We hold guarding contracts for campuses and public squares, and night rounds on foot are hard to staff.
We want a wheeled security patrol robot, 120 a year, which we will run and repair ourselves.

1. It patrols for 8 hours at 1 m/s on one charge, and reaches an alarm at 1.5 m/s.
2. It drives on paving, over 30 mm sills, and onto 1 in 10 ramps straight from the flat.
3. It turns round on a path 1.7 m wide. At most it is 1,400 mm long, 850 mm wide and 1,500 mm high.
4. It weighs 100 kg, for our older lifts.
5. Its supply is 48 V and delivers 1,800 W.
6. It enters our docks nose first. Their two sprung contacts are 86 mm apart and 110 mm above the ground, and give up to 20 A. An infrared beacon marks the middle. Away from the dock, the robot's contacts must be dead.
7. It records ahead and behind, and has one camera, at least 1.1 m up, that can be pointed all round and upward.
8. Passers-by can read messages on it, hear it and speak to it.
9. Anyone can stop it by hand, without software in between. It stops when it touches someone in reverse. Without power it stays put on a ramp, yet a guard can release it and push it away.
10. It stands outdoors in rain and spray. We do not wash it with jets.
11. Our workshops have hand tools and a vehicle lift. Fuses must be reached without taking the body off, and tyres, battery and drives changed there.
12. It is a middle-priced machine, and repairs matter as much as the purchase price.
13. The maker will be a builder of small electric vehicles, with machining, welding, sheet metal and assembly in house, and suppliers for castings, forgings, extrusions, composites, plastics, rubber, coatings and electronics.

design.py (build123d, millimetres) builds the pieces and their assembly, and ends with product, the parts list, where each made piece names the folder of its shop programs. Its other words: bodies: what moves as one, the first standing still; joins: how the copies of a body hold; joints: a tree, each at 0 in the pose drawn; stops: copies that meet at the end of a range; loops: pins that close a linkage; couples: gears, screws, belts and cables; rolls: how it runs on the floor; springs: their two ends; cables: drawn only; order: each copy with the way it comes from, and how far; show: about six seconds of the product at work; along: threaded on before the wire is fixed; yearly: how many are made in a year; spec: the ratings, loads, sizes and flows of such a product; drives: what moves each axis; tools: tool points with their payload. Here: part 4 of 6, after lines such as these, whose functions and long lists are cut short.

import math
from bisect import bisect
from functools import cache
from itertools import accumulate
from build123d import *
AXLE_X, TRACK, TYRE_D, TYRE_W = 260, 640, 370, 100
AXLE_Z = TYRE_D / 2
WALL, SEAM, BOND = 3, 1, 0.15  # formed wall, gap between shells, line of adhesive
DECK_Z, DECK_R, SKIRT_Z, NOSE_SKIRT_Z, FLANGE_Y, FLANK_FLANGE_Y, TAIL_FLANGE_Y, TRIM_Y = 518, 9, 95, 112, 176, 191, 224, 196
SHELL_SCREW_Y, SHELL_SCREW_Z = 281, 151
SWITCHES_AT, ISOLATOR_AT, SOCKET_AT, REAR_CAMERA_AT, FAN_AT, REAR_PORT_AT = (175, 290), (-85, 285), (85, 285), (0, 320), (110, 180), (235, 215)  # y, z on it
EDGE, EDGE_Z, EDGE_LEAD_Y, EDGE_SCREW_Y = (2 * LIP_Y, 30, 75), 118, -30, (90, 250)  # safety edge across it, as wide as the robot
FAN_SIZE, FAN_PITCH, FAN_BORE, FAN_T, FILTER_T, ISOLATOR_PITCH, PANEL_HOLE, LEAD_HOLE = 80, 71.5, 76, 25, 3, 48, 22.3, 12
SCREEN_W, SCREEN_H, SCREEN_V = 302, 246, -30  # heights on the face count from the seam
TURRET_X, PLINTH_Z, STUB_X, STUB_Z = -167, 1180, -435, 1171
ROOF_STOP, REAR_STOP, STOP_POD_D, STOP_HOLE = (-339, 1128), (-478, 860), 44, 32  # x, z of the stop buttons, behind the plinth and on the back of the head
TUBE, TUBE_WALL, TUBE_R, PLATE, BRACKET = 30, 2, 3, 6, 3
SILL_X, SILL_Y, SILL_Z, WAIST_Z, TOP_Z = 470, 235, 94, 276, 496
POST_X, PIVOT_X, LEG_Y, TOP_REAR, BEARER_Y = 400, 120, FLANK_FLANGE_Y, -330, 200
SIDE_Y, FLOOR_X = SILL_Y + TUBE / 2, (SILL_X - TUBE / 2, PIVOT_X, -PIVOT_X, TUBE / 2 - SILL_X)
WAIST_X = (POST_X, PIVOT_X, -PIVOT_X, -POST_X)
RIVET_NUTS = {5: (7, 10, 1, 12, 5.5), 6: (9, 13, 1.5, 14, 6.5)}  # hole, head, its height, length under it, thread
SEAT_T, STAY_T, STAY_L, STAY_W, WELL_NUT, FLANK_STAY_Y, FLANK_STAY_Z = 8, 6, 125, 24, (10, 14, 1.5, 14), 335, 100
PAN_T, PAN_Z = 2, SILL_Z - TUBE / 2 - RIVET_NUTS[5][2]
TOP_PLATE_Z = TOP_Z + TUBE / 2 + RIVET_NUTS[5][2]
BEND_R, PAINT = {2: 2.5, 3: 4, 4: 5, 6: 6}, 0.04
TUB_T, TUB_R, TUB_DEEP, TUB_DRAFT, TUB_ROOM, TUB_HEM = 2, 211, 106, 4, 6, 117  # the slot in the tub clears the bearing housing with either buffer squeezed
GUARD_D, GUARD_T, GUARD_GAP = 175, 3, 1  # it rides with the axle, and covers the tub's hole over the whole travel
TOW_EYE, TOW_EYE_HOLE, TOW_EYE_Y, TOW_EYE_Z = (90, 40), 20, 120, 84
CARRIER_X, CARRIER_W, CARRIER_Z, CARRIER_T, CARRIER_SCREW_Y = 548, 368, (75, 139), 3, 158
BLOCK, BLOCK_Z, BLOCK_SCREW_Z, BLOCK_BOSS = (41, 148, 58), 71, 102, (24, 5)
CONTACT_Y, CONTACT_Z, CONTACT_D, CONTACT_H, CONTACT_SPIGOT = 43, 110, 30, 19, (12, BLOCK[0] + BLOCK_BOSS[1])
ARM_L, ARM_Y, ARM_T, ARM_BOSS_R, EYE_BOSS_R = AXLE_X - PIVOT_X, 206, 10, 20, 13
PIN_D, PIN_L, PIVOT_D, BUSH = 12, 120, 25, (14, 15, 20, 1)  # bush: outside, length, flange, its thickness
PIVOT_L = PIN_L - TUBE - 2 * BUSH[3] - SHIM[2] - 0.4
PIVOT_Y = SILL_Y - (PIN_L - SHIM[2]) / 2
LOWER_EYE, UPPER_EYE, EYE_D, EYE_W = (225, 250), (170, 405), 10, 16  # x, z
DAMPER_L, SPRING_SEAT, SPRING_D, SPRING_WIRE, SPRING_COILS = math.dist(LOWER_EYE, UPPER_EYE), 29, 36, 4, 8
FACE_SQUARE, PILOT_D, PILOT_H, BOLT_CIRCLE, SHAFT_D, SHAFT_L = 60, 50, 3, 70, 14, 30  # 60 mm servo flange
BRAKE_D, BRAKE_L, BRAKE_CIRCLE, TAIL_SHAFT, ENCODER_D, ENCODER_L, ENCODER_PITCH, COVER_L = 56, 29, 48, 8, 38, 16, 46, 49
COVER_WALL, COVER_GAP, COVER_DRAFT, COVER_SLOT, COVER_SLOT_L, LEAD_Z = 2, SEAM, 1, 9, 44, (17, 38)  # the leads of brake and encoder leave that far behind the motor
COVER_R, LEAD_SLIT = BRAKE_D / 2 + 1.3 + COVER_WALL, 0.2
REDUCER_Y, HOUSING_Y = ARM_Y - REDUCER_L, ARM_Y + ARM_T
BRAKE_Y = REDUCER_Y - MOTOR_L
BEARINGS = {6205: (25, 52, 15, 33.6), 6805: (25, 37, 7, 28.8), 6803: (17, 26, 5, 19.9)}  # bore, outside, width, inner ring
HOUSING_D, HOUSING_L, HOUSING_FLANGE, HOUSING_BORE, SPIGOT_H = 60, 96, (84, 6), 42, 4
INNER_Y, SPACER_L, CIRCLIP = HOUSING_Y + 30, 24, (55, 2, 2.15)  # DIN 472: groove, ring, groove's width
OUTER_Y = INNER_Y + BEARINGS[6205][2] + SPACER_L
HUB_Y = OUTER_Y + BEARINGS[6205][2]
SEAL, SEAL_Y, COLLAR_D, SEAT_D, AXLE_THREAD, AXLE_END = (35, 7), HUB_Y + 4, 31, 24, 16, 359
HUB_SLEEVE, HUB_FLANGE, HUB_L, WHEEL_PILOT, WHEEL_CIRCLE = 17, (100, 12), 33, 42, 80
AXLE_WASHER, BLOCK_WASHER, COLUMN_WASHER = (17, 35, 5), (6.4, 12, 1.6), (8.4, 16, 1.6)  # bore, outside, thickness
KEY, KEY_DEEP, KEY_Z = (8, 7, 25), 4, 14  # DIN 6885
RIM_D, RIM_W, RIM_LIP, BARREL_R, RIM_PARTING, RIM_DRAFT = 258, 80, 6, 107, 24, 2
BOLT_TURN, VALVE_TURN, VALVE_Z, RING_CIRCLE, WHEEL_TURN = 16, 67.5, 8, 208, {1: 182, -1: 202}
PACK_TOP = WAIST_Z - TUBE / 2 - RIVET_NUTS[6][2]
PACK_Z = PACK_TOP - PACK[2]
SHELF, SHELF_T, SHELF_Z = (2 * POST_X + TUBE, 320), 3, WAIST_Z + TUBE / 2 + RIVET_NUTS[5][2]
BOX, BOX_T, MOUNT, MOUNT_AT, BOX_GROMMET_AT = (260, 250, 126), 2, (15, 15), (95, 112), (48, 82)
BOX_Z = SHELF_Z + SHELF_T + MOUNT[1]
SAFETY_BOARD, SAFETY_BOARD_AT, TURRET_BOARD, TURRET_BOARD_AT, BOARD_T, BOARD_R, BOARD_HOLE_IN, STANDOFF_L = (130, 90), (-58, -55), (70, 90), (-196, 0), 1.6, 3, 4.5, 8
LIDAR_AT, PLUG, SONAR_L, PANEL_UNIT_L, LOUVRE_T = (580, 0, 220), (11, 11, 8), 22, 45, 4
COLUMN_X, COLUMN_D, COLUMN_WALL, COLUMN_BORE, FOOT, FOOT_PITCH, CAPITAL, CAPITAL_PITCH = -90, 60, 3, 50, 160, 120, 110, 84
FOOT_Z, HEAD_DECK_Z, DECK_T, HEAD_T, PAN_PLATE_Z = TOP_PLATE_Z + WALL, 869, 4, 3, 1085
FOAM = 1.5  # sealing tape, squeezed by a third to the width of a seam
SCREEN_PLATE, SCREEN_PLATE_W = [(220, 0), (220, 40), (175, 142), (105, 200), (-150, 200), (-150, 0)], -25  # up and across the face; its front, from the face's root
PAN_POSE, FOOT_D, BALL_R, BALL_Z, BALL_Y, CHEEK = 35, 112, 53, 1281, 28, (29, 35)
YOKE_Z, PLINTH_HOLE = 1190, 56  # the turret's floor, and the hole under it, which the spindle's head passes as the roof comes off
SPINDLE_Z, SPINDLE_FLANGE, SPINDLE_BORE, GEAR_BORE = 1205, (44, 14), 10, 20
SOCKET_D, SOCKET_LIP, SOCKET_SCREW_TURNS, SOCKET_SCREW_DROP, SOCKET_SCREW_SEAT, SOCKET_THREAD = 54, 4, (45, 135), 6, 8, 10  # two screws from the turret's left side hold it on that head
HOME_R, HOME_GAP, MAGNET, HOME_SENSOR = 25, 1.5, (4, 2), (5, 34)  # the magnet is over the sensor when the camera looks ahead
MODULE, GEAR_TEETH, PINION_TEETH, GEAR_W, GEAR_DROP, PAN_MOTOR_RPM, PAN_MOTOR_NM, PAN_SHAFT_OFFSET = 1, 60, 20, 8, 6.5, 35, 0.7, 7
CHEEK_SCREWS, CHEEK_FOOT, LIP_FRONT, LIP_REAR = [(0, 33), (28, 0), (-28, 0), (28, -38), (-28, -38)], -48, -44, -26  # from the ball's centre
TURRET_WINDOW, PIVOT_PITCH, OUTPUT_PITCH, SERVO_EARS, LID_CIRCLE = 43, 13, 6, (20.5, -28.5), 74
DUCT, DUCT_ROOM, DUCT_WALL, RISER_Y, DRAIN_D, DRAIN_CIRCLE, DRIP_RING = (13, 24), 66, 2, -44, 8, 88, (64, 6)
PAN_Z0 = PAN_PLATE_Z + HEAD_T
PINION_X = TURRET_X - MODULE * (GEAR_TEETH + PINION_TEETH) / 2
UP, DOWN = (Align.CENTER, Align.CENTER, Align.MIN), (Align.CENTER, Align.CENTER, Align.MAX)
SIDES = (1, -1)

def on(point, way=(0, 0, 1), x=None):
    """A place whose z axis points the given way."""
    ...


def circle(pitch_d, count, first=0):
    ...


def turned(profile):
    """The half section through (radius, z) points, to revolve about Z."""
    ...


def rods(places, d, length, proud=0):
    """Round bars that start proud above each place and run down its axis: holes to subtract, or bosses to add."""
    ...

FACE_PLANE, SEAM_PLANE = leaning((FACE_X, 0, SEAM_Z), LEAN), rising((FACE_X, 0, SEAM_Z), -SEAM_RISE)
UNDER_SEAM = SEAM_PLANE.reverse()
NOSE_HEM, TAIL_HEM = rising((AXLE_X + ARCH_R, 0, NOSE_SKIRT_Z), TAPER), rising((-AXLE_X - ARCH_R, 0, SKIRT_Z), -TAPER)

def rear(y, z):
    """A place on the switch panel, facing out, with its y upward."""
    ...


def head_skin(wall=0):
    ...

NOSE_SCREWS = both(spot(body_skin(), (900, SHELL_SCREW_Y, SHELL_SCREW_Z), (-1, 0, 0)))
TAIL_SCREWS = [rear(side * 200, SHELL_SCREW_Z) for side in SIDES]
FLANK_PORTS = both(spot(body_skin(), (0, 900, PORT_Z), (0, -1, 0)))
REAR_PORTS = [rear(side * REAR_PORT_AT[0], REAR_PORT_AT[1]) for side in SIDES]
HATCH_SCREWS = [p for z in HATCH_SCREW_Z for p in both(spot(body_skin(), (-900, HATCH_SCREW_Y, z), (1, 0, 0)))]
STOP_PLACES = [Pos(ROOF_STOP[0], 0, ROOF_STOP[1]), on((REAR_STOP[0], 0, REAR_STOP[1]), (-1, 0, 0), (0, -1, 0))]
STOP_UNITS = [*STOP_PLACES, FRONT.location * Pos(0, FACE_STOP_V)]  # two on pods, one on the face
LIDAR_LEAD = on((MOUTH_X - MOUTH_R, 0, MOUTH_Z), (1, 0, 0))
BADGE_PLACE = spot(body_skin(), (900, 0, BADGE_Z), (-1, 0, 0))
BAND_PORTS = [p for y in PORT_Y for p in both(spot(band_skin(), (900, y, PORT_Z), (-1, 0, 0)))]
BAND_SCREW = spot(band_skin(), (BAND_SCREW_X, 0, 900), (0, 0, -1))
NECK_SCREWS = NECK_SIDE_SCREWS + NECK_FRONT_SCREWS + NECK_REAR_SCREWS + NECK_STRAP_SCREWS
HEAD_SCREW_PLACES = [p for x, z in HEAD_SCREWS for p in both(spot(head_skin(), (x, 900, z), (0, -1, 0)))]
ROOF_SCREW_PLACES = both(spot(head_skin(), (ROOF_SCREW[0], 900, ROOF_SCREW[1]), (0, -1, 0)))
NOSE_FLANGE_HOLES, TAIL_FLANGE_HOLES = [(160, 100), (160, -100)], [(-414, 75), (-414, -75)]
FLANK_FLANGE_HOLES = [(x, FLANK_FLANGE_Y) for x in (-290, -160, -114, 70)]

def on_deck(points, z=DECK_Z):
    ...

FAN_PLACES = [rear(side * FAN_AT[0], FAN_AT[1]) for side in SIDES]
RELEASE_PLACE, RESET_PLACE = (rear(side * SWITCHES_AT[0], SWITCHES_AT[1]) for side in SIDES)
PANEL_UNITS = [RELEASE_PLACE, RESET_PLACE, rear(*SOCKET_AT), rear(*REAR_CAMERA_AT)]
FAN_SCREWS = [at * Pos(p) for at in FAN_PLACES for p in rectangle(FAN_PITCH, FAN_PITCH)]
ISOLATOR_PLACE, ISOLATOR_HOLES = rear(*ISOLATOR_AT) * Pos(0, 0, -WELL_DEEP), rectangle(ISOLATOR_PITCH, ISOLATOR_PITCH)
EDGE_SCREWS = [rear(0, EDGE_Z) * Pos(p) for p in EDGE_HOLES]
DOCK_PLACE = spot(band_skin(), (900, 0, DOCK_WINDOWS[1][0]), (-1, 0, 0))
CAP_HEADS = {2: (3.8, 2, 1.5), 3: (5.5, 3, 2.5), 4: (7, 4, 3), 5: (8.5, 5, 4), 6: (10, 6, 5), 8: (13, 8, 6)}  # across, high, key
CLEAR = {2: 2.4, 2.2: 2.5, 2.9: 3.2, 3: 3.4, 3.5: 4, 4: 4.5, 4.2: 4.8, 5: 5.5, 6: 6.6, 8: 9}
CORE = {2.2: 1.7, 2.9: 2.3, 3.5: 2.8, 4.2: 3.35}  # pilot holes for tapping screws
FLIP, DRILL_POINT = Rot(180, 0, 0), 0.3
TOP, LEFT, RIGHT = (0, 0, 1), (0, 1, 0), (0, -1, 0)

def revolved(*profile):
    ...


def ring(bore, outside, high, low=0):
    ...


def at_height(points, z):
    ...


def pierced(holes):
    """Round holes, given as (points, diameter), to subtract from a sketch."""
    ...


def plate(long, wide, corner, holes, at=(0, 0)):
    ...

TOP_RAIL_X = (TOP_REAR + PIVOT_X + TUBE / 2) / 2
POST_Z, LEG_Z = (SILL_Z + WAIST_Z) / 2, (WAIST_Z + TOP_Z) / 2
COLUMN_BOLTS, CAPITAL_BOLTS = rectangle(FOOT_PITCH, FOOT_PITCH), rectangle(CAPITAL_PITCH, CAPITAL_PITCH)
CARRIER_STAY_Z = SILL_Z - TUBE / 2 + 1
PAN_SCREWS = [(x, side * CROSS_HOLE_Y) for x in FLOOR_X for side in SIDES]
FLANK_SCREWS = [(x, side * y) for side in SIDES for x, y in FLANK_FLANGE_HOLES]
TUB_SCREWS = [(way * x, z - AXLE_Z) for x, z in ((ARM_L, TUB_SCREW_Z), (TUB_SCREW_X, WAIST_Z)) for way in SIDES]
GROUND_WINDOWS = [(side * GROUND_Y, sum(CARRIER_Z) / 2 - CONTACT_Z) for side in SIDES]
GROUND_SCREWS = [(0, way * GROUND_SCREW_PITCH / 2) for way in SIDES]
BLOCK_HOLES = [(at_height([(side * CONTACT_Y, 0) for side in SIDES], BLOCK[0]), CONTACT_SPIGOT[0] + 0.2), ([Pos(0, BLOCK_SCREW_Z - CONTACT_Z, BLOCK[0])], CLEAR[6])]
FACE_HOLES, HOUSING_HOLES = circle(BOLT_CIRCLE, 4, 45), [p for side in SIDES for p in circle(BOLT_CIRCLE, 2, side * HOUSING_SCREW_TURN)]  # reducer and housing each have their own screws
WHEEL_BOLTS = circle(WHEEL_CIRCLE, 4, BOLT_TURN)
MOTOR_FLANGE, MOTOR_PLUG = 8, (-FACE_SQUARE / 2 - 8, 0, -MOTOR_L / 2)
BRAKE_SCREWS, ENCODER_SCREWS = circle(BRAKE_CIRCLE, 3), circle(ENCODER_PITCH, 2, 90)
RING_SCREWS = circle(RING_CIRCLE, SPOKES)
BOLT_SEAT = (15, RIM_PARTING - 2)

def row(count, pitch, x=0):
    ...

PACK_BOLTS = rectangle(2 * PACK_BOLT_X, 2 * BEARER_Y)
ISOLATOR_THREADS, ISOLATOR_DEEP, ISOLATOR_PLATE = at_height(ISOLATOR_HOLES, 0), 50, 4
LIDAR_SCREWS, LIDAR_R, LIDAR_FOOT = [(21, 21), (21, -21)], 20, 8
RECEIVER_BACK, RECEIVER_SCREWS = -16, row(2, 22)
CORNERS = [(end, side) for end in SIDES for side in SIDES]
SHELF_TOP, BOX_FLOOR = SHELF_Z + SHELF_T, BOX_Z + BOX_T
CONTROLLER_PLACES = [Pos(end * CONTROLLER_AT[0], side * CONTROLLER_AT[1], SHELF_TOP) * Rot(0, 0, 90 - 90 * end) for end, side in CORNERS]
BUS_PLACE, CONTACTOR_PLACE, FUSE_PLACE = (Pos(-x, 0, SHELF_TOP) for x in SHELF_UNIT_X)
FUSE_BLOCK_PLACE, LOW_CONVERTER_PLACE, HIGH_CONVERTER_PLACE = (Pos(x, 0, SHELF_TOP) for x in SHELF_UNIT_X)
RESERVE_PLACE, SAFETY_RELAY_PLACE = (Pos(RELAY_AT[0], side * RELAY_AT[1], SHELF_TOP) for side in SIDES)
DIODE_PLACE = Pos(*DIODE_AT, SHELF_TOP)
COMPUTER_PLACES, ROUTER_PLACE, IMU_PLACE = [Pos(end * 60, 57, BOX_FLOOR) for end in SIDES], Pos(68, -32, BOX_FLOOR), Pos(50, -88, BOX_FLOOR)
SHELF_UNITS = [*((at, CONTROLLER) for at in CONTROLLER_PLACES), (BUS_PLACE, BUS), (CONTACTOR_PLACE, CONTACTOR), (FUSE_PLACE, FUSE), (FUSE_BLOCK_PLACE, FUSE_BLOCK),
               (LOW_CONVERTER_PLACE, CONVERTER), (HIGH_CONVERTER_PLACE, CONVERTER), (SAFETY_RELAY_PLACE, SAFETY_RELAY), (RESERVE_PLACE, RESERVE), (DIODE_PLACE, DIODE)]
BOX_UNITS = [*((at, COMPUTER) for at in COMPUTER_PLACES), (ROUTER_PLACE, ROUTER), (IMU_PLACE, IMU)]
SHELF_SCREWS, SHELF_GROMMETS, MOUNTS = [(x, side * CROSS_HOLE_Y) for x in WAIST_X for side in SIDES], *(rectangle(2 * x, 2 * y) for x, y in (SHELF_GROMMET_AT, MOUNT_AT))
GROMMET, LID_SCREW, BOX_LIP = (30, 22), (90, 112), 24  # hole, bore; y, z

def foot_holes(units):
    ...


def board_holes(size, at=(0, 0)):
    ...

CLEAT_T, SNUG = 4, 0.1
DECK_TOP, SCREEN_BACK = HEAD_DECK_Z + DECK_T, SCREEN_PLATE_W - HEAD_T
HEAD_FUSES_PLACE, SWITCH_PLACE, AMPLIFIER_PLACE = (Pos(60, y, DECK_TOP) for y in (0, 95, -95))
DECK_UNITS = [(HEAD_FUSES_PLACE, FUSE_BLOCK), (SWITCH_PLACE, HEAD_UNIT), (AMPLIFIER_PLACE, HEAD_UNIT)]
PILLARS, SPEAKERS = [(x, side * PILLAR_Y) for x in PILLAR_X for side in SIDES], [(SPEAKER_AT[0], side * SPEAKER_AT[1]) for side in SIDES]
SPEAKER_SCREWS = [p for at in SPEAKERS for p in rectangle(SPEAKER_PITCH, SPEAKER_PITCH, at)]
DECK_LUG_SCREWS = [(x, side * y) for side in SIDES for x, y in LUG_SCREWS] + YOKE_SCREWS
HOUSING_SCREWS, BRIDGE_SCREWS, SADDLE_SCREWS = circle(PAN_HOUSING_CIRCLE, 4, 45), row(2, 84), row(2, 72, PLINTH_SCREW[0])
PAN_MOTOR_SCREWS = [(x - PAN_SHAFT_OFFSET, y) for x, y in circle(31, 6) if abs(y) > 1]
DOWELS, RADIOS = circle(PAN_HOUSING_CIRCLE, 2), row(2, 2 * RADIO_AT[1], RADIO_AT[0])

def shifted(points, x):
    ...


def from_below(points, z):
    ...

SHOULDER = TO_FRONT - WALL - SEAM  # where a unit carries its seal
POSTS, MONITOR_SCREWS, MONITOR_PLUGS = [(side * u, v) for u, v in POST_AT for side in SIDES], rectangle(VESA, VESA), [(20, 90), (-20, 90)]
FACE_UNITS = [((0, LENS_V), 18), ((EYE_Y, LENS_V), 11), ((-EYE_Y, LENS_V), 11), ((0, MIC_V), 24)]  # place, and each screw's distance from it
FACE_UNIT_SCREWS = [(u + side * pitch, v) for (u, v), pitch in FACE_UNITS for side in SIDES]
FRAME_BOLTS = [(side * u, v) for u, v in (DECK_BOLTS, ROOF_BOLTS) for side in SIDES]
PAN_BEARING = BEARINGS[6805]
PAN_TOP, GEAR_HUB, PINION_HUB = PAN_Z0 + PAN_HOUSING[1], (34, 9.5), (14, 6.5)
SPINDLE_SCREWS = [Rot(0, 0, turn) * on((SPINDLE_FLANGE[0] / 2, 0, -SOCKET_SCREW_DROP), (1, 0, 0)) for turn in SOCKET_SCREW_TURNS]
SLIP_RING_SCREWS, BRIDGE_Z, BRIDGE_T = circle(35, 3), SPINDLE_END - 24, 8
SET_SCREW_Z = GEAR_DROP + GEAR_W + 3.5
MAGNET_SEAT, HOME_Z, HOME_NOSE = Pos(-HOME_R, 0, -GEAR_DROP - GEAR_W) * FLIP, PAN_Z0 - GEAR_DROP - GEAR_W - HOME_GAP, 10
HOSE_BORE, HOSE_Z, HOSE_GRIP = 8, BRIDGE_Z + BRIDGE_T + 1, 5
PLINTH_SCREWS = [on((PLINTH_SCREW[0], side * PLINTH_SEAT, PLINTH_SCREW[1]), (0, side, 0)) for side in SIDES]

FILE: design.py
@cache
def make_stop_pod(k):
    """Gives a stop button a flat seat on the head."""
    place, long = STOP_PLACES[k], 70
    with BuildPart() as pod:
        add(rods([place], STOP_POD_D, long))
        fillet(pod.faces().sort_by_distance(place.position)[0].edges(), WALL)
        add([*rods([place * Pos(0, 0, -WALL)], STOP_POD_D - 2 * WALL, long), *rods([place], PANEL_HOLE, WALL), head_skin(-BOND)], mode=Mode.SUBTRACT)
    return pod.part


ANTENNA_H = 20


@cache
def make_antenna():
    return revolved((0, 0), (30, 0), (32, -2), (32, 6 - ANTENNA_H), (5, 6 - ANTENNA_H), (5, -ANTENNA_H), (0, -ANTENNA_H))


# The turret's pieces count from the ball's centre; x looks through the window.
TURRET_WALL, TURRET_FLOOR, CHEEK_SEAT, LID_T, LID_R, SERVO_Y = 2.5, YOKE_Z - BALL_Z, 39, 5, 41.5, 17.5
TILT_BEARING, LID_SCREWS, PIVOT_FLANGE, PIVOT_NECK, PIVOT_BORE = BEARINGS[6803], circle(LID_CIRCLE, 3, 60), (32, 2), 19.5, 12
AXIS_SCREWS, OUTPUT_SCREWS = ([(side * pitch, 0) for side in SIDES] for pitch in (PIVOT_PITCH, OUTPUT_PITCH))
LID_RIM, LEDGE_BORE, LEDGE_T, LID_SPACER, WEEP_D = LID_T - SEAM, 65, 3, 5, 3  # three spacers let the lid squeeze its gasket by a third
TURRET_PLUG, TURRET_PLUG_Z, SERVO_DEEP = (7.5, 5.5, 12), -29, 20.5  # 9.3 across its corners, a plug passes pivot, riser and spindle
SOCKET_SEAT = SPINDLE_Z - BALL_Z
SOCKET_TOP, LOOP_R = SOCKET_SEAT + WALL, 23  # the leads lie in a loop on the socket, so that the turret lifts off to show their plug
YOKE_SCREW_PLACES = [Pos(0, 0, SOCKET_SEAT) * at * Pos(0, 0, SOCKET_SCREW_SEAT) for at in SPINDLE_SCREWS]


def sideways(points, y):
    """Places at (x, z) on a plane across the tilt axis, facing away from the middle."""
    return [on((x, y, z), (0, y, 0), (1, 0, 0)) for x, z in points]


def turret_solid(wall):
    low = PLINTH_Z + 2 - BALL_Z
    with BuildPart() as dome:
        with BuildSketch(Plane.XZ):
            with BuildLine():
                Polyline((0, BALL_R - wall), (0, low), (FOOT_D / 2 - wall, low), (BALL_R - wall, 0))
                RadiusArc((BALL_R - wall, 0), (0, BALL_R - wall), wall - BALL_R)
            make_face()
        revolve(axis=Axis.Z)
    return dome.part


def duct(wall):
    """The closed way of the leads across the turret's foot, from a round room over the spindle up into the right cheek."""
    (wide, high), floor = DUCT, TURRET_FLOOR + 4
    with BuildPart(mode=Mode.PRIVATE) as way:
        for y, top in ((0, floor + high + wall), (RISER_Y, CHEEK_FOOT)):
            with Locations((0, y + wide / 2 + wall, floor - 1)):
                Box(wide + 2 * wall, FOOT_D, top - floor + 1, align=(Align.CENTER, Align.MAX, Align.MIN))
        with Locations((0, 0, floor - 1)):
            Cylinder(DUCT_ROOM / 2 + wall, high + wall + 1, align=UP)
    return way.part


@cache
def make_turret_yoke():
    """Its socket sits on the spindle's head. Rain that runs in round the ball leaves by the drains in the floor, outside the drip ring and the plinth's upstand."""
    floor, r, pad = TURRET_FLOOR + 4, SPINDLE_FLANGE[0] / 2 + 0.15, -RISER_Y - TURRET_PLUG[1] / 2 - CHEEK[1]
    with BuildPart() as yoke:
        with Locations((0, 0, floor)):
            Box(FOOT_D, FOOT_D, CHEEK_FOOT - WALL - floor, align=UP)
            Box(FOOT_D, 2 * CHEEK[0], -floor, align=UP)
        with Locations((0, 0, TURRET_FLOOR)):
            Box(FOOT_D, FOOT_D, 12, align=DOWN)  # its skirt laps over the upstand
        room = (yoke.part & turret_solid(WALL)) - (duct(DUCT_WALL) - duct(0))
        room -= rods([Pos(0, 0, SOCKET_TOP)], SOCKET_D, SOCKET_TOP - floor + 1) + rods(YOKE_SCREW_PLACES, 11, SOCKET_SCREW_SEAT, 30)
        add(turret_solid(0), mode=Mode.REPLACE)
        add(room, mode=Mode.SUBTRACT)
        with BuildSketch(Plane.XZ):
            Polygon((60, LIP_FRONT), (20, LIP_FRONT), (-20, LIP_REAR), (-60, LIP_REAR), (-60, 60), (60, 60), align=None)
        extrude(amount=CHEEK[0], both=True, mode=Mode.SUBTRACT)
        with Locations(*[(0, side * (CHEEK[1] + 15), CHEEK_FOOT) for side in SIDES]):
            Box(FOOT_D, 30, 2 * BALL_R, align=UP, mode=Mode.SUBTRACT)
        add(ring(DRIP_RING[0], DRIP_RING[0] + 2 * DUCT_WALL, TURRET_FLOOR, TURRET_FLOOR - DRIP_RING[1]))
        revolve(turned([(0, TURRET_FLOOR), (r + 1, TURRET_FLOOR), (r, TURRET_FLOOR + 1), (r, SOCKET_SEAT), (r - SOCKET_LIP, SOCKET_SEAT), (r - SOCKET_LIP, SOCKET_TOP), (0, SOCKET_TOP)]),
                Axis.Z, mode=Mode.SUBTRACT)
        add(rods(YOKE_SCREW_PLACES, CLEAR[4], SOCKET_SCREW_SEAT + 1) + rods(YOKE_SCREW_PLACES, CAP_HEADS[4][0] + 0.6, 0, 30), mode=Mode.SUBTRACT)
        with Locations((0, -CHEEK[1], TURRET_PLUG_Z)):
            Box(TURRET_PLUG[0], pad, TURRET_PLUG[2], align=(Align.CENTER, Align.MAX, Align.CENTER))
        add(rods([Pos(0, RISER_Y, CHEEK_FOOT + 4)], DUCT[0] + 1, 5))
        add(rods(at_height(circle(DRAIN_CIRCLE, 4)[:3], floor), DRAIN_D, 4), mode=Mode.SUBTRACT)
        t = CHEEK[1] - CHEEK[0]
        add([*rods([Pos(0, RISER_Y, CHEEK_FOOT)], DUCT[0] - 2, WALL, 4),
             *rods(sideways(CHEEK_SCREWS, CHEEK[1]) + sideways(CHEEK_SCREWS, -CHEEK[1]), CORE[2.2], t), *rods(sideways([(0, 0)], CHEEK[1]) + sideways([(0, 0)], -CHEEK[1]), PIVOT_NECK + 0.3, t),
             *rods(sideways(AXIS_SCREWS, CHEEK[1]) + sideways(AXIS_SCREWS, -CHEEK[1]), CORE[2.2], t)], mode=Mode.SUBTRACT)
    return yoke.part


@cache
def make_cheek():
    seats = sideways(CHEEK_SCREWS, CHEEK_SEAT)
    with BuildPart() as cheek:
        with BuildPart(mode=Mode.PRIVATE) as room:
            add(turret_solid(TURRET_WALL))
            add(rods(seats, 7.4, 10, 20), mode=Mode.SUBTRACT)
        with Locations((0, CHEEK[1], CHEEK_FOOT + 0.3)):
            Box(FOOT_D, 30, 2 * BALL_R, align=(Align.CENTER, Align.MIN, Align.MIN))
        add(turret_solid(0), mode=Mode.INTERSECT)
        add([room.part, *rods(seats, CLEAR[2.2], 10), *rods([at * FLIP for at in seats], 4.7, 20)], mode=Mode.SUBTRACT)
    return cheek.part


def ball_slice(wall):
    with BuildPart() as ball:
        Sphere(BALL_R - wall, rotation=(90, 0, 180))
        Box(2 * BALL_R, 2 * (BALL_Y - wall), 2 * BALL_R, mode=Mode.INTERSECT)
    return ball.part


@cache
def make_ball():
    """Open on the right, where the lid's gasket lies on a ledge."""
    axis, ears, front = sideways([(0, 0)], BALL_Y), sideways([(0, z) for z in SERVO_EARS], BALL_Y), on((BALL_R, 0, 0), (1, 0, 0))
    lid, spacers = sideways([(0, 0)], -BALL_Y), sideways(LID_SCREWS, LID_RIM - BALL_Y)
    with BuildPart() as ball:
        with BuildPart(mode=Mode.PRIVATE) as room:
            add(ball_slice(TURRET_WALL))
            add([*rods([front], TURRET_WINDOW + 2.6, 23), *rods(axis, TILT_BEARING[1] + 7, LID_T + 2), *rods(sideways(LID_SCREWS, BALL_Y), 7, 2 * BALL_Y),
                 *rods(ears, 4.6, BALL_Y - SERVO_Y - 2.5), lid[0] * ring(LEDGE_BORE, 2 * BALL_R, 0, -LID_T - LEDGE_T)], mode=Mode.SUBTRACT)
        add(ball_slice(0))
        add(room.part, mode=Mode.SUBTRACT)
        add(rods(lid, 2 * LID_R + 0.5, LID_T), mode=Mode.SUBTRACT)
        add(rods(spacers, LID_SPACER, SEAM))
        add([*rods([front], TURRET_WINDOW + 0.2, 24), *rods(spacers, CORE[2.2], 9), *rods([Pos(0, 0, -BALL_R) * FLIP], WEEP_D, 2 * TURRET_WALL, 1),
             *rods(axis, TILT_BEARING[1] + 0.2, LID_T), *rods(axis, TILT_BEARING[1] - 3, LID_T + 2),
             *rods([at * FLIP for at in sideways([(0, z) for z in SERVO_EARS], SERVO_Y + 2.5)], CORE[2.2], 5.2)], mode=Mode.SUBTRACT)
    return ball.part


LID_SEAT, LID_RECESS = TILT_BEARING[1] / 2 - 0.005, (5, 2)  # seat M7; recess for a screw's head
LID_BORE = [(LID_SEAT + 0.4, 0), (LID_SEAT, -0.4), (LID_SEAT, -LID_T), (11.5, -LID_T), (11.5, -LID_T - 2)]
LID_BACK = [(17, -LID_T - 2), (18, -LID_RIM), (LID_R - 0.3, -LID_RIM), (LID_R, 0.3 - LID_RIM)]


@cache
def make_ball_lid():
    with BuildPart() as lid:
        revolve(turned([*LID_BORE, *LID_BACK, (LID_R, 0)]), Axis.Z)
        add(rods(at_height(LID_SCREWS, 0), CLEAR[2.2], LID_T) + rods(at_height(LID_SCREWS, 0), *LID_RECESS), mode=Mode.SUBTRACT)
    return lid.part


@cache
def make_ball_seal():
    with BuildPart() as gasket:
        with BuildSketch():
            Circle(LID_R)
            add(pierced([([(0, 0)], LEDGE_BORE), (LID_SCREWS, LID_SPACER)]), mode=Mode.SUBTRACT)
        extrude(amount=FOAM)
    return gasket.part


def tilt_pivot_outside():
    """The journal is g6: the inner ring stands still under its load, and the pivot pulls out by hand."""
    r, step, neck = TILT_BEARING[0] / 2 - 0.006, BALL_Y - CHEEK[1], PIVOT_NECK / 2
    end, (flange, t) = step - LID_T, PIVOT_FLANGE
    return [(r - 0.4, end), (r, end + 0.4), (r, step), (neck, step), (neck, 0), (flange / 2 - 0.3, 0), (flange / 2, 0.3), (flange / 2, t)]


def tilt_pivot(bore, holes):
    outside, top = tilt_pivot_outside(), PIVOT_FLANGE[1]
    with BuildPart() as pivot:
        revolve(turned([*outside, (bore / 2, top), (bore / 2, outside[0][1])]), Axis.Z)
        add([rod for points, d, deep in holes for rod in rods(at_height(points, top), d, deep)], mode=Mode.SUBTRACT)
    return pivot.part

# Bore and holes: the leads and their plugs pass through the right pivot, and the left one is screwed to the servo's output.
TILT_PIVOT = PIVOT_BORE, [(AXIS_SCREWS, CLEAR[2.2], PIVOT_FLANGE[1])]
DRIVE_PIVOT = 0, [*TILT_PIVOT[1], (OUTPUT_SCREWS, CLEAR[2], PIVOT_FLANGE[1] + CHEEK[1] - BALL_Y + LID_T)]


@cache
def make_tilt_pivot():
    return tilt_pivot(*TILT_PIVOT)


@cache
def make_drive_pivot():
    return tilt_pivot(*DRIVE_PIVOT)


@cache
def make_pivot_liner():
    r, end, top = PIVOT_BORE / 2, tilt_pivot_outside()[0][1] - 0.1, PIVOT_FLANGE[1]
    with BuildPart() as bush:
        revolve(turned([(r - 0.6, top + 1), (r + 1, top + 1), (r + 1, top), (r, top), (r, end), (r + 0.35, end), (r - 0.2, end - 1.5), (r - 0.6, end - 1.5)]), Axis.Z)
        Box(2.4, r + 2, 40, align=(Align.CENTER, Align.MIN, Align.CENTER), mode=Mode.SUBTRACT)  # slit, so that it springs in
    return bush.part


OUTPUT_TOP = BALL_Y - LID_T - SERVO_Y


@cache
def make_servo():
    with BuildPart() as case:
        with Locations((-7.5, 0, 2.5)):
            Box(34, 20, SERVO_DEEP + 2.5, align=DOWN)
        extrude(plate(SERVO_EARS[0] - SERVO_EARS[1] + 6, 10, 1, [([(x, 0) for x in SERVO_EARS], 2.3)], (sum(SERVO_EARS) / 2, 0)), amount=2.5)
        add(rods([Pos(0, 0, 2.5)], 8.1, 9), mode=Mode.SUBTRACT)
    return case.part


@cache
def make_servo_output():
    with BuildPart() as output:
        revolve(turned([(0, -6.4), (4, -6.4), (4, 2.6), (8, 2.6), (8, OUTPUT_TOP), (0, OUTPUT_TOP)]), Axis.Z)
        add(rods(at_height(OUTPUT_SCREWS, OUTPUT_TOP), 2, 3), mode=Mode.SUBTRACT)
    return output.part


@cache
def make_turret_plug():
    with BuildPart() as plug:
        Box(*TURRET_PLUG, align=(Align.CENTER, Align.MAX, Align.CENTER))
    return plug.part


TURRET_CAMERA_BACK = 18


@cache
def make_turret_camera():
    r = TURRET_WINDOW / 2
    with BuildPart() as camera:
        Sphere(BALL_R - 0.2, rotation=(0, 90, 0))
        with Locations((0, 0, TURRET_CAMERA_BACK)):
            Cylinder(r, BALL_R, align=UP, mode=Mode.INTERSECT)
    return camera.part


# ================================================================ Where the copies stand

ALONG_Y, UPRIGHT = Rot(0, 0, 90), Rot(0, 90, 0)
BALL = Pos(TURRET_X, 0, BALL_Z) * Rot(0, 0, PAN_POSE)
PAN_TURN, PINION_TURN = Rot(0, 0, PAN_POSE), Rot(0, 0, 180 / PINION_TEETH + (180 - PAN_POSE) % (360 / GEAR_TEETH) * GEAR_TEETH / PINION_TEETH)
CARRIER, BLOCK_PLACE = on((CARRIER_X, 0, CONTACT_Z), (-1, 0, 0), RIGHT), on((CARRIER_X, 0, CONTACT_Z), (1, 0, 0), LEFT)
ON_SCREEN, BEHIND_SCREEN = (FACE_PLANE.offset(w).location for w in (SCREEN_PLATE_W, SCREEN_BACK))
TRAY, LID_PLACE, SERVO_PLACE = Pos(0, 0, BOX_Z), BALL * sideways([(0, 0)], -BALL_Y)[0], BALL * on((0, SERVO_Y, 0), LEFT, TOP)
SAFETY_PLACE, TURRET_BOARD_PLACE = Pos(*SAFETY_BOARD_AT, BOX_Z + STANDOFF_L), Pos(*TURRET_BOARD_AT, HEAD_DECK_Z + STANDOFF_L)
DAMPER_Y = ARM_Y - EYE_W / 2
DRIVE_PIVOT_PLACE, TILT_PIVOT_PLACE = (BALL * sideways([(0, 0)], side * CHEEK[1])[0] for side in SIDES)
TILT_BEARINGS = [BALL * sideways([(0, 0)], side * (BALL_Y - LID_T))[0] for side in SIDES]


def on_axles(y, turning=False):
    """A place on each axle, that far from the middle: z outward, x away from the pivot."""
    return [on((end * AXLE_X, side * y, AXLE_Z), (0, side, 0), (end, 0, 0)) * Rot(0, 0, turning * WHEEL_TURN[end]) for end, side in CORNERS]


def in_corners(x, y, z, way=1):
    """A place in each corner, facing outward or inward."""
    return [on((end * x, side * y, z), (0, way * side, 0), (end, 0, 0)) for end, side in CORNERS]


def upright(x, y, z, t):
    """Places for flat pieces that lie between y and y + t with their own y upward."""
    return [on((end * x, side * (y + t * (end == side)), z), (0, -end, 0), (end, 0, 0)) for end, side in CORNERS]


def each(places, points, z=0, turn=Location()):
    return [at * Pos(x, y, z) * turn for at in places for x, y in points]


def lifted(places, z, turn=Location()):
    return each(places, [(0, 0)], z, turn)


def stay_place(screw):
    """A shell stay stands on the frame, square behind its screw."""
    way = Plane(screw).z_dir
    point = screw.position - way * (WALL + WELL_NUT[2])
    return on((point.X, point.Y, SILL_Z + TUBE / 2), TOP, (way.X, way.Y, 0))


SHELL_STAYS = [stay_place(screw) for screw in NOSE_SCREWS + TAIL_SCREWS]
WELL_NUTS = [at * on((0, 0, SHELL_SCREW_Z - SILL_Z - TUBE / 2), (1, 0, 0)) for at in SHELL_STAYS]
DAMPERS = [on((end * LOWER_EYE[0], side * DAMPER_Y, LOWER_EYE[1]), (end * (UPPER_EYE[0] - LOWER_EYE[0]), 0, UPPER_EYE[1] - LOWER_EYE[1]), LEFT) * ALONG_Y for end, side in CORNERS]
BUFFER_NUTS = [on((end * AXLE_X, side * SILL_Y, z + way * TUBE / 2), (0, 0, way)) for end, side in CORNERS for z, way in ((SILL_Z, 1), (WAIST_Z, -1))]
WHEELS, TUBS = on_axles(TRACK / 2, True), [on((end * AXLE_X, side * SIDE_Y, AXLE_Z), (0, side, 0), (-side, 0, 0)) for end, side in CORNERS]
LID_SCREW_PLACES = [on((-BOX[0] / 2, side * LID_SCREW[0], BOX_Z + LID_SCREW[1]), (-1, 0, 0)) for side in SIDES]
GROUND_SENSORS, RADIO_PLACES = each([BLOCK_PLACE], GROUND_WINDOWS, -CARRIER_T), from_below(RADIOS, HEAD_DECK_Z)
CARRIER_SCREWS, STUD_ENDS = row(2, 2 * CARRIER_SCREW_Y), each([CARRIER], [(side * CONTACT_Y, 0) for side in (-1, 1)], BLOCK_BOSS[1])
SONARS = [FLANK_PORTS[0], *(BAND_PORTS[k] for k in (2, 0, 1, 3)), FLANK_PORTS[1]]
DECK_CLEATED = [p for p in FLANK_SCREWS if (p[0], abs(p[1])) in FLANK_FLANGE_HOLES[1:3]]

AT = {
    # Frame
    "Sill": [Pos(0, side * SILL_Y, SILL_Z) * Rot(0, 0, 90 - 90 * side) for side in SIDES],
    "Waist rail": [Pos(0, side * SILL_Y, WAIST_Z) * Rot(0, 0, 90 - 90 * side) for side in SIDES],
    "Cross tube": [Pos(x, 0, SILL_Z) * ALONG_Y * FLIP for x in FLOOR_X] + [Pos(x, 0, WAIST_Z) * ALONG_Y for x in WAIST_X],
    "Bearer": from_below(row(2, -2 * BEARER_Y), WAIST_Z),
    "Post": [Pos(end * POST_X, side * SILL_Y, POST_Z) * Rot(0, 0, 90 - 90 * side) * UPRIGHT for end, side in CORNERS],
    "Pivot post": [Pos(end * PIVOT_X, side * SILL_Y, POST_Z) * Rot(0, 0, 90 - 90 * side) * UPRIGHT for end, side in CORNERS],
    "Leg": [Pos(end * PIVOT_X, side * LEG_Y, LEG_Z) * Rot(0, -90 * end, 0) for end, side in CORNERS],
    "Top rail": at_height(row(2, -2 * LEG_Y, TOP_RAIL_X), TOP_Z),
    "Top cross": [Pos(COLUMN_X + end * (FOOT + TUBE) / 2, 0, TOP_Z) * ALONG_Y for end in SIDES],
    "Pivot lug": in_corners(PIVOT_X, SIDE_Y - PIN_L - PLATE, POST_Z),
    "Pivot sleeve": in_corners(PIVOT_X, SIDE_Y - TUBE, AXLE_Z),
    "Tow eye": [Pos(-SILL_X, side * TOW_EYE_Y, TOW_EYE_Z) * Rot(0, 0, 180) for side in SIDES],
    "Damper ear": in_corners(UPPER_EYE[0], ARM_Y, UPPER_EYE[1]),
    "Column seat": [Pos(COLUMN_X, 0, TOP_PLATE_Z - SEAT_T)],
    "Shell stay": SHELL_STAYS,
    "Carrier stay": at_height(row(2, 2 * CARRIER_SCREW_Y, CARRIER_X - CARRIER_T), CARRIER_STAY_Z),
    "Flank stay": [Pos(0, side * SIDE_Y, FLANK_STAY_Z) * Rot(0, 0, 90 * side) for side in SIDES],
    "Tube plug": [on((x, side * y, z), (way, 0, 0), LEFT) for side in SIDES for y, z, *ends in (
        (SILL_Y, SILL_Z, SILL_X, -SILL_X), (SILL_Y, WAIST_Z, POST_X + TUBE / 2, -POST_X - TUBE / 2), (LEG_Y, TOP_Z, PIVOT_X + TUBE / 2, TOP_REAR)) for x, way in zip(ends, SIDES)],
    "Rivet nut M5": from_below(PAN_SCREWS, SILL_Z - TUBE / 2) + at_height(SHELF_SCREWS, WAIST_Z + TUBE / 2) + at_height(FLANK_SCREWS, TOP_Z + TUBE / 2),
    "Rivet nut M6": BUFFER_NUTS + from_below(PACK_BOLTS, WAIST_Z - TUBE / 2),
    "Buffer": lifted(BUFFER_NUTS, RIVET_NUTS[6][2]),
    "Well nut": WELL_NUTS,
    "Belly pan": [Pos(0, 0, PAN_Z - PAN_T)],
    "Pan screw": from_below(PAN_SCREWS, PAN_Z - PAN_T),
    "Top plate": [Pos(0, 0, TOP_PLATE_Z)],
    "Top plate nut": from_below(NOSE_FLANGE_HOLES + TAIL_FLANGE_HOLES, TOP_PLATE_Z),
    "Wheel tub": TUBS,
    "Tub screw": each(TUBS, TUB_SCREWS, TUB_T),
    "Splash guard": on_axles(SIDE_Y + TUB_T + GUARD_GAP),
    # Charging contacts
    "Carrier": [CARRIER],
    "Carrier nut": [CARRIER * Pos(y, 0, CARRIER_T + STAY_T) for _, y in CARRIER_SCREWS] + [CARRIER * Pos(0, BLOCK_SCREW_Z - CONTACT_Z, CARRIER_T)],
    "Carrier screw": [BLOCK_PLACE * Pos(y, 0) for _, y in CARRIER_SCREWS],
    "Contact block": [BLOCK_PLACE],
    "Block washer": [BLOCK_PLACE * BLOCK_HOLES[1][0][0]],
    "Block screw": lifted([BLOCK_PLACE * BLOCK_HOLES[1][0][0]], BLOCK_WASHER[2]),
    "Contact": [BLOCK_PLACE * at for at in BLOCK_HOLES[0][0]],
    "Cable lug": STUD_ENDS,
    "Contact screw": lifted(STUD_ENDS, 1),
    "Ground sensor": GROUND_SENSORS,
    "Ground sensor screw": each(GROUND_SENSORS, GROUND_SCREWS, CARRIER_T),
    # Suspension
    "Swing arm": upright(AXLE_X, ARM_Y, AXLE_Z, ARM_T),
    "Pivot tube": in_corners(PIVOT_X, PIVOT_Y - PIVOT_L / 2, AXLE_Z),
    "Gusset": [on((end * (PIVOT_X + PIVOT_D / 2), side * ARM_Y, AXLE_Z), (0, 0, -end * side), (end, 0, 0)) for end, side in CORNERS],
    "Bush": [at for pair in zip(*(in_corners(PIVOT_X, PIVOT_Y + way * PIVOT_L / 2, AXLE_Z, way) for way in SIDES)) for at in pair],
    "Pivot pin": in_corners(PIVOT_X, SIDE_Y - PIN_L, AXLE_Z),
    "Pivot shim": in_corners(PIVOT_X, SIDE_Y - PIN_L, AXLE_Z),
    "Pivot nut": in_corners(PIVOT_X, SIDE_Y - PIN_L - PLATE, AXLE_Z, -1),
    "Damper": DAMPERS,
    "Damper rod": DAMPERS,
    "Coil spring": lifted(DAMPERS, SPRING_SEAT),
    "Lower damper pin": in_corners(LOWER_EYE[0], ARM_Y, LOWER_EYE[1], -1),  # screwed 10 deep into the arm, with thread locker
    "Upper damper pin": in_corners(UPPER_EYE[0], ARM_Y, UPPER_EYE[1], -1),
    "Upper damper nut": in_corners(UPPER_EYE[0], ARM_Y + PLATE, UPPER_EYE[1]),
    # Wheel drives
    "Reducer": on_axles(REDUCER_Y),
    "Reducer input": on_axles(REDUCER_Y),
    "Reducer output": on_axles(REDUCER_Y, True),
    "Reducer screw": each(on_axles(HOUSING_Y), FACE_HOLES),
    "Motor": on_axles(REDUCER_Y),
    "Rotor": on_axles(REDUCER_Y),
    "Motor screw": each(on_axles(REDUCER_Y), FACE_HOLES, -MOTOR_FLANGE, FLIP),
    "Brake": on_axles(BRAKE_Y),
    "Brake disc": on_axles(BRAKE_Y),
    "Brake screw": each(on_axles(BRAKE_Y), BRAKE_SCREWS, -BRAKE_L, FLIP),
    "Encoder": on_axles(BRAKE_Y - BRAKE_L),
    "Encoder disc": on_axles(BRAKE_Y - BRAKE_L),
    "Drive cover": on_axles(BRAKE_Y),
    "Cover seal": on_axles(BRAKE_Y - FOAM),
    "Lead seal": each(on_axles(BRAKE_Y), [(0.3 - COVER_R, 0)], 0, Rot(0, 90 - COVER_DRAFT, 0)),
    "Cover screw": each(on_axles(BRAKE_Y), ENCODER_SCREWS, -COVER_L, FLIP),
    "O-ring": on_axles((ARM_Y + PILOT_H + HOUSING_Y - SPIGOT_H) / 2),
    "Bearing housing": on_axles(HOUSING_Y),
    "Housing screw": each(on_axles(HOUSING_Y), HOUSING_HOLES, HOUSING_FLANGE[1]),
    "Wheel bearing": on_axles(INNER_Y) + on_axles(OUTER_Y),
    "Wheel bearing inner": on_axles(INNER_Y) + on_axles(OUTER_Y),
    "Bearing spacer": on_axles(OUTER_Y - SPACER_L),
    "Circlip": on_axles(HUB_Y),
    "Shaft seal": on_axles(SEAL_Y),
    "Axle": on_axles(INNER_Y, True),
    "Key": [at * on((SEAT_D / 2 - KEY_DEEP, 0, KEY_Z), (1, 0, 0), TOP) for at in on_axles(HUB_Y, True)],
    "Hub": on_axles(HUB_Y, True),
    "Axle washer": on_axles(HUB_Y + HUB_L),
    "Axle nut": on_axles(HUB_Y + HUB_L + AXLE_WASHER[2], True),
    "Rim": WHEELS,
    "Tyre": WHEELS,
    "Valve plate": lifted(WHEELS, 0, Rot(0, 0, VALVE_TURN)),
    "Rim ring": lifted(WHEELS, -RIM_W / 2),
    "Ring screw": each(WHEELS, RING_SCREWS, -RIM_W / 2 - RIM_LIP, FLIP),
    "Wheel bolt": each(WHEELS, WHEEL_BOLTS, BOLT_SEAT[1]),
    # Battery, shelf and box
    "Battery": [Pos(0, 0, PACK_Z)],
    "Battery screw": from_below(PACK_BOLTS, PACK_TOP - BRACKET),
    "Shelf": [Pos(0, 0, SHELF_Z)],
    "Shelf screw": at_height(SHELF_SCREWS, SHELF_TOP),
    "Shelf grommet": at_height(SHELF_GROMMETS, SHELF_TOP),
    "Motor controller": CONTROLLER_PLACES,
    "Main fuse": [FUSE_PLACE],
    "Contactor": [CONTACTOR_PLACE],
    "Safety relay": [SAFETY_RELAY_PLACE],
    "Reserve battery": [RESERVE_PLACE],
    "Charge diode": [DIODE_PLACE],
    "Distribution block": [BUS_PLACE],
    "Fuse block": [FUSE_BLOCK_PLACE, HEAD_FUSES_PLACE],
    "Converter 12 V": [LOW_CONVERTER_PLACE],
    "Converter 24 V": [HIGH_CONVERTER_PLACE],
    "Shelf unit screw": from_below(foot_holes(SHELF_UNITS) + MOUNTS, SHELF_Z),
    "Rubber mount": at_height(MOUNTS, SHELF_TOP),
    "Box tray": [TRAY],
    "Box lid": [Pos(0, 0, BOX_Z + BOX[2] + BOX_T) * FLIP],
    "Box nut": lifted(LID_SCREW_PLACES, -BOX_T, FLIP),
    "Lid screw": lifted(LID_SCREW_PLACES, BOX_T),
    "Box grommet": [on((end * BOX[0] / 2, side * BOX_GROMMET_AT[0], BOX_Z + BOX_GROMMET_AT[1]), (end, 0, 0)) for end, side in CORNERS],
    "Mount screw": at_height(MOUNTS, BOX_FLOOR),
    "Computer": COMPUTER_PLACES,
    "Router": [ROUTER_PLACE],
    "Inertial sensor": [IMU_PLACE],
    "Box unit screw": from_below(foot_holes(BOX_UNITS), BOX_Z),
    "Standoff": each([SAFETY_PLACE], board_holes(SAFETY_BOARD), -STANDOFF_L) + each([TURRET_BOARD_PLACE], board_holes(TURRET_BOARD), -STANDOFF_L),
    "Safety board": [SAFETY_PLACE],
    "Board screw": each([SAFETY_PLACE], board_holes(SAFETY_BOARD), BOARD_T) + each([TURRET_BOARD_PLACE], board_holes(TURRET_BOARD), BOARD_T),
    # Base shells and what they carry
    "Nose": [NOSE_HEM.location],
    "Tail": [TAIL_HEM.location],
    "Hatch": [Location()],
    "Hatch seal": [Location()],
    "Hatch nut": HATCH_SCREWS,
    "Hatch screw": lifted(HATCH_SCREWS, WALL + WELL_NUT[2] + PAINT),
    "Safety edge": [rear(0, EDGE_Z)],
    "Edge screw": lifted(EDGE_SCREWS, -WALL, FLIP),
    "Left edge block": [Location()],
    "Right edge block": [Location()],
    "Left flank": [Location()],
    "Right flank": [Location()],
    "Left nose seal": [Location()],
    "Left tail seal": [Location()],
    "Right nose seal": [Location()],
    "Right tail seal": [Location()],
    "Left block": [Location()],
    "Right block": [Location()],
    "Flank screw": from_below(row(2, -2 * FLANK_STAY_Y), FLANK_STAY_Z),
    "Skirt screw": lifted(WELL_NUTS, WALL + WELL_NUT[2] + PAINT),
    "Flange screw": on_deck([p for p in FLANK_SCREWS if p not in DECK_CLEATED]),
    "Sensor band": [Location()],
    "Sonar": SONARS,
    "Rear sonar": REAR_PORTS,
    "Receiver holder": [DOCK_PLACE],
    "Dock receiver": [DOCK_PLACE],
    "Receiver screw": each([DOCK_PLACE], RECEIVER_SCREWS, RECEIVER_BACK - 4, FLIP),
    "Band screw": lifted([BAND_SCREW], PAINT),
    "Badge": lifted([BADGE_PLACE], 0.05),
    "Lidar seat": [Pos(*LIDAR_AT)],
    "Lidar": [Pos(*LIDAR_AT)],
    "Lidar insert": each([Pos(*LIDAR_AT)], LIDAR_SCREWS),
    "Lidar screw": each([Pos(*LIDAR_AT)], LIDAR_SCREWS, LIDAR_FOOT),
    "Lidar grommet": lifted([LIDAR_LEAD], 1),
    "Stop button": STOP_UNITS,
    "Stop nut": lifted(STOP_UNITS, -WALL, FLIP),
    "Roof pod": [Location()],
    "Rear pod": [Location()],
    "Brake release switch": [RELEASE_PLACE],
    "Reset button": [RESET_PLACE],
    "Charge socket": PANEL_UNITS[2:3],
    "Rear camera": PANEL_UNITS[3:],
    "Panel nut": lifted(PANEL_UNITS, -WALL, FLIP),
    "Isolator well": [rear(*ISOLATOR_AT)],
    "Isolator": lifted([ISOLATOR_PLACE], -WALL),
    "Isolator handle": [ISOLATOR_PLACE],
    "Isolator screw": each([ISOLATOR_PLACE], ISOLATOR_HOLES, ISOLATOR_PLATE),
    "Fan": lifted(FAN_PLACES, -WALL - FILTER_T),
    "Louvre": FAN_PLACES,
    "Fan filter": lifted(FAN_PLACES, -WALL),
    "Fan screw": lifted(FAN_SCREWS, LOUVRE_T),
    "Fan nut": lifted(FAN_SCREWS, -WALL - FILTER_T - FAN_T, FLIP),
    # Neck
    "Column foot": [Pos(COLUMN_X, 0, FOOT_Z)],
    "Column": [Pos(COLUMN_X, 0, FOOT_Z + PLATE)],
    "Capital": [Pos(COLUMN_X, 0, HEAD_DECK_Z - PLATE)],
    "Column washer": at_height(shifted(COLUMN_BOLTS, COLUMN_X), FOOT_Z + PLATE),
    "Column bolt": at_height(shifted(COLUMN_BOLTS, COLUMN_X), FOOT_Z + PLATE + COLUMN_WASHER[2]),
    "Left cleat": [Location()],
    "Right cleat": [Location()],
    "Front cleat": [Location()],
    "Rear cleat": [Location()],
    "Side cleat screw": on_deck(DECK_CLEATED, DECK_Z + CLEAT_T),
    "End cleat screw": on_deck(NOSE_FLANGE_HOLES + TAIL_FLANGE_HOLES, DECK_Z + CLEAT_T),
    "Left neck": [Location()],
    "Right neck": [Location()],
    "Neck strap": [Location()],
    "Left neck lip": [Location()],
    "Right neck lip": [Location()],
    "Front neck seal": [Location()],
    "Rear neck seal": [Location()],
    "Left foot seal": [Location()],
    "Right foot seal": [Location()],
    "Neck screw": NECK_SCREWS,
    # Head
    "Head deck": [Pos(0, 0, HEAD_DECK_Z)],
    "Deck bolt": at_height(shifted(CAPITAL_BOLTS, COLUMN_X), DECK_TOP),
    "Left lug": [Location()],
    "Right lug": [Location()],
    "Head yoke": [Location()],
    "Lug screw": from_below(DECK_LUG_SCREWS, HEAD_DECK_Z),
    "Network switch": [SWITCH_PLACE],
    "Amplifier": [AMPLIFIER_PLACE],
    "Deck unit screw": from_below(foot_holes(DECK_UNITS), HEAD_DECK_Z),
    "Loudspeaker": from_below(SPEAKERS, HEAD_DECK_Z),
    "Speaker screw": from_below(SPEAKER_SCREWS, HEAD_DECK_Z - 3),
    "Turret board": [TURRET_BOARD_PLACE],
    "Pillar": at_height(PILLARS, DECK_TOP),
    "Pillar screw": from_below(PILLARS, HEAD_DECK_Z) + at_height(PILLARS, PAN_Z0),
    "Head bottom": [UNDER_SEAM.location],
    "Head top": [SEAM_PLANE.location],
    "Seam seal": [Location()],
    "Head screw": lifted(HEAD_SCREW_PLACES, 2 * PAINT) + lifted(ROOF_SCREW_PLACES, PAINT),
    "Face panel": [FACE_PLANE.location],
    "Face seal": [FACE_PLANE.location],
    "Visor": [Location()],
    "Screen plate": [BEHIND_SCREEN * ALONG_Y],
    "Screen plate nut": each([ON_SCREEN], FRAME_BOLTS),
    "Screen plate screw": each([BEHIND_SCREEN], FRAME_BOLTS[:2], -DECK_T, FLIP) + each([BEHIND_SCREEN], FRAME_BOLTS[2:], -HEAD_T, FLIP),
    "Face post": each([ON_SCREEN], POSTS),
    "Post screw": each([BEHIND_SCREEN], POSTS, 0, FLIP),
    "Monitor": [ON_SCREEN * Pos(0, SCREEN_V)],
    "Monitor seal": [ON_SCREEN * Pos(0, SCREEN_V)],
    "Monitor screw": each([BEHIND_SCREEN * Pos(0, SCREEN_V)], MONITOR_SCREWS, 0, FLIP),
    "Face camera": [ON_SCREEN * Pos(FACE_UNITS[0][0])],
    "Thermal camera": [ON_SCREEN * Pos(FACE_UNITS[1][0])],
    "Night camera": [ON_SCREEN * Pos(FACE_UNITS[2][0])],
    "Microphone": [ON_SCREEN * Pos(FACE_UNITS[3][0])],
    "Camera screw": each([BEHIND_SCREEN], FACE_UNIT_SCREWS, 0, FLIP),
    "Lens seal": each([ON_SCREEN], [FACE_UNITS[0][0]], SHOULDER),
    "Eye seal": each([ON_SCREEN], [at for at, _ in FACE_UNITS[1:3]], SHOULDER),
    "Plinth": [Location()],
    "Plinth screw": PLINTH_SCREWS,
    "Stub": [Location()],
    "Antenna": [Pos(STUB_X, 0, STUB_Z - WALL - 0.1)],
    "Radio antenna": RADIO_PLACES,
    "Antenna nut": at_height(RADIOS, DECK_TOP),
    # Pan drive
    "Pan plate": [Pos(0, 0, PAN_Z0) * FLIP],
    "Pan housing": [Pos(TURRET_X, 0, PAN_Z0)],
    "Pan housing screw": from_below(shifted(HOUSING_SCREWS, TURRET_X), PAN_PLATE_Z),
    "Pan dowel": at_height(shifted(DOWELS, TURRET_X), PAN_PLATE_Z),
    "Pan bearing": [Pos(TURRET_X, 0, z) for z in (PAN_Z0, PAN_TOP - PAN_BEARING[2])],
    "Pan bearing inner": [Pos(TURRET_X, 0, z) for z in (PAN_Z0, PAN_TOP - PAN_BEARING[2])],
    "Spindle": [Pos(TURRET_X, 0, SPINDLE_Z) * PAN_TURN],
    "Pan gear": [Pos(TURRET_X, 0, PAN_Z0) * PAN_TURN],
    "Gear screw": [Pos(TURRET_X, 0, PAN_Z0 - SET_SCREW_Z) * PAN_TURN * on((GEAR_BORE / 2 - 1 + 8, 0, 0), (1, 0, 0))],
    "Home magnet": [Pos(TURRET_X, 0, PAN_Z0) * PAN_TURN * MAGNET_SEAT * FLIP],
    "Home sensor": [Pos(TURRET_X - HOME_R, 0, HOME_Z)],
    "Pan motor": [Pos(PINION_X, 0, PAN_Z0)],
    "Pan motor shaft": [Pos(PINION_X, 0, PAN_Z0) * PINION_TURN],
    "Pan motor screw": from_below(shifted(PAN_MOTOR_SCREWS, PINION_X), PAN_PLATE_Z),
    "Pan pinion": [Pos(PINION_X, 0, PAN_Z0) * PINION_TURN],
    "Pinion screw": [Pos(PINION_X, 0, PAN_Z0 - SET_SCREW_Z) * PINION_TURN * on((2.5 + 4, 0, 0), (1, 0, 0))],

    "Bridge": [Pos(TURRET_X, 0, BRIDGE_Z)],
    "Bridge screw": at_height(shifted(BRIDGE_SCREWS, TURRET_X), PAN_Z0) + from_below(SADDLE_SCREWS, PAN_PLATE_Z),
    "Slip ring": [Pos(TURRET_X, 0, BRIDGE_Z)],
    "Slip ring rotor": [Pos(TURRET_X, 0, BRIDGE_Z)],
    "Coupling hose": [Pos(TURRET_X, 0, HOSE_Z)],
    "Slip ring screw": from_below(shifted(SLIP_RING_SCREWS, TURRET_X), BRIDGE_Z - 2.4),
    "Saddle": [Location()],
    # Turret
    "Turret yoke": [BALL],
    "Yoke screw": [BALL * at for at in YOKE_SCREW_PLACES],
    "Cheek": [BALL, BALL * Rot(0, 0, 180)],
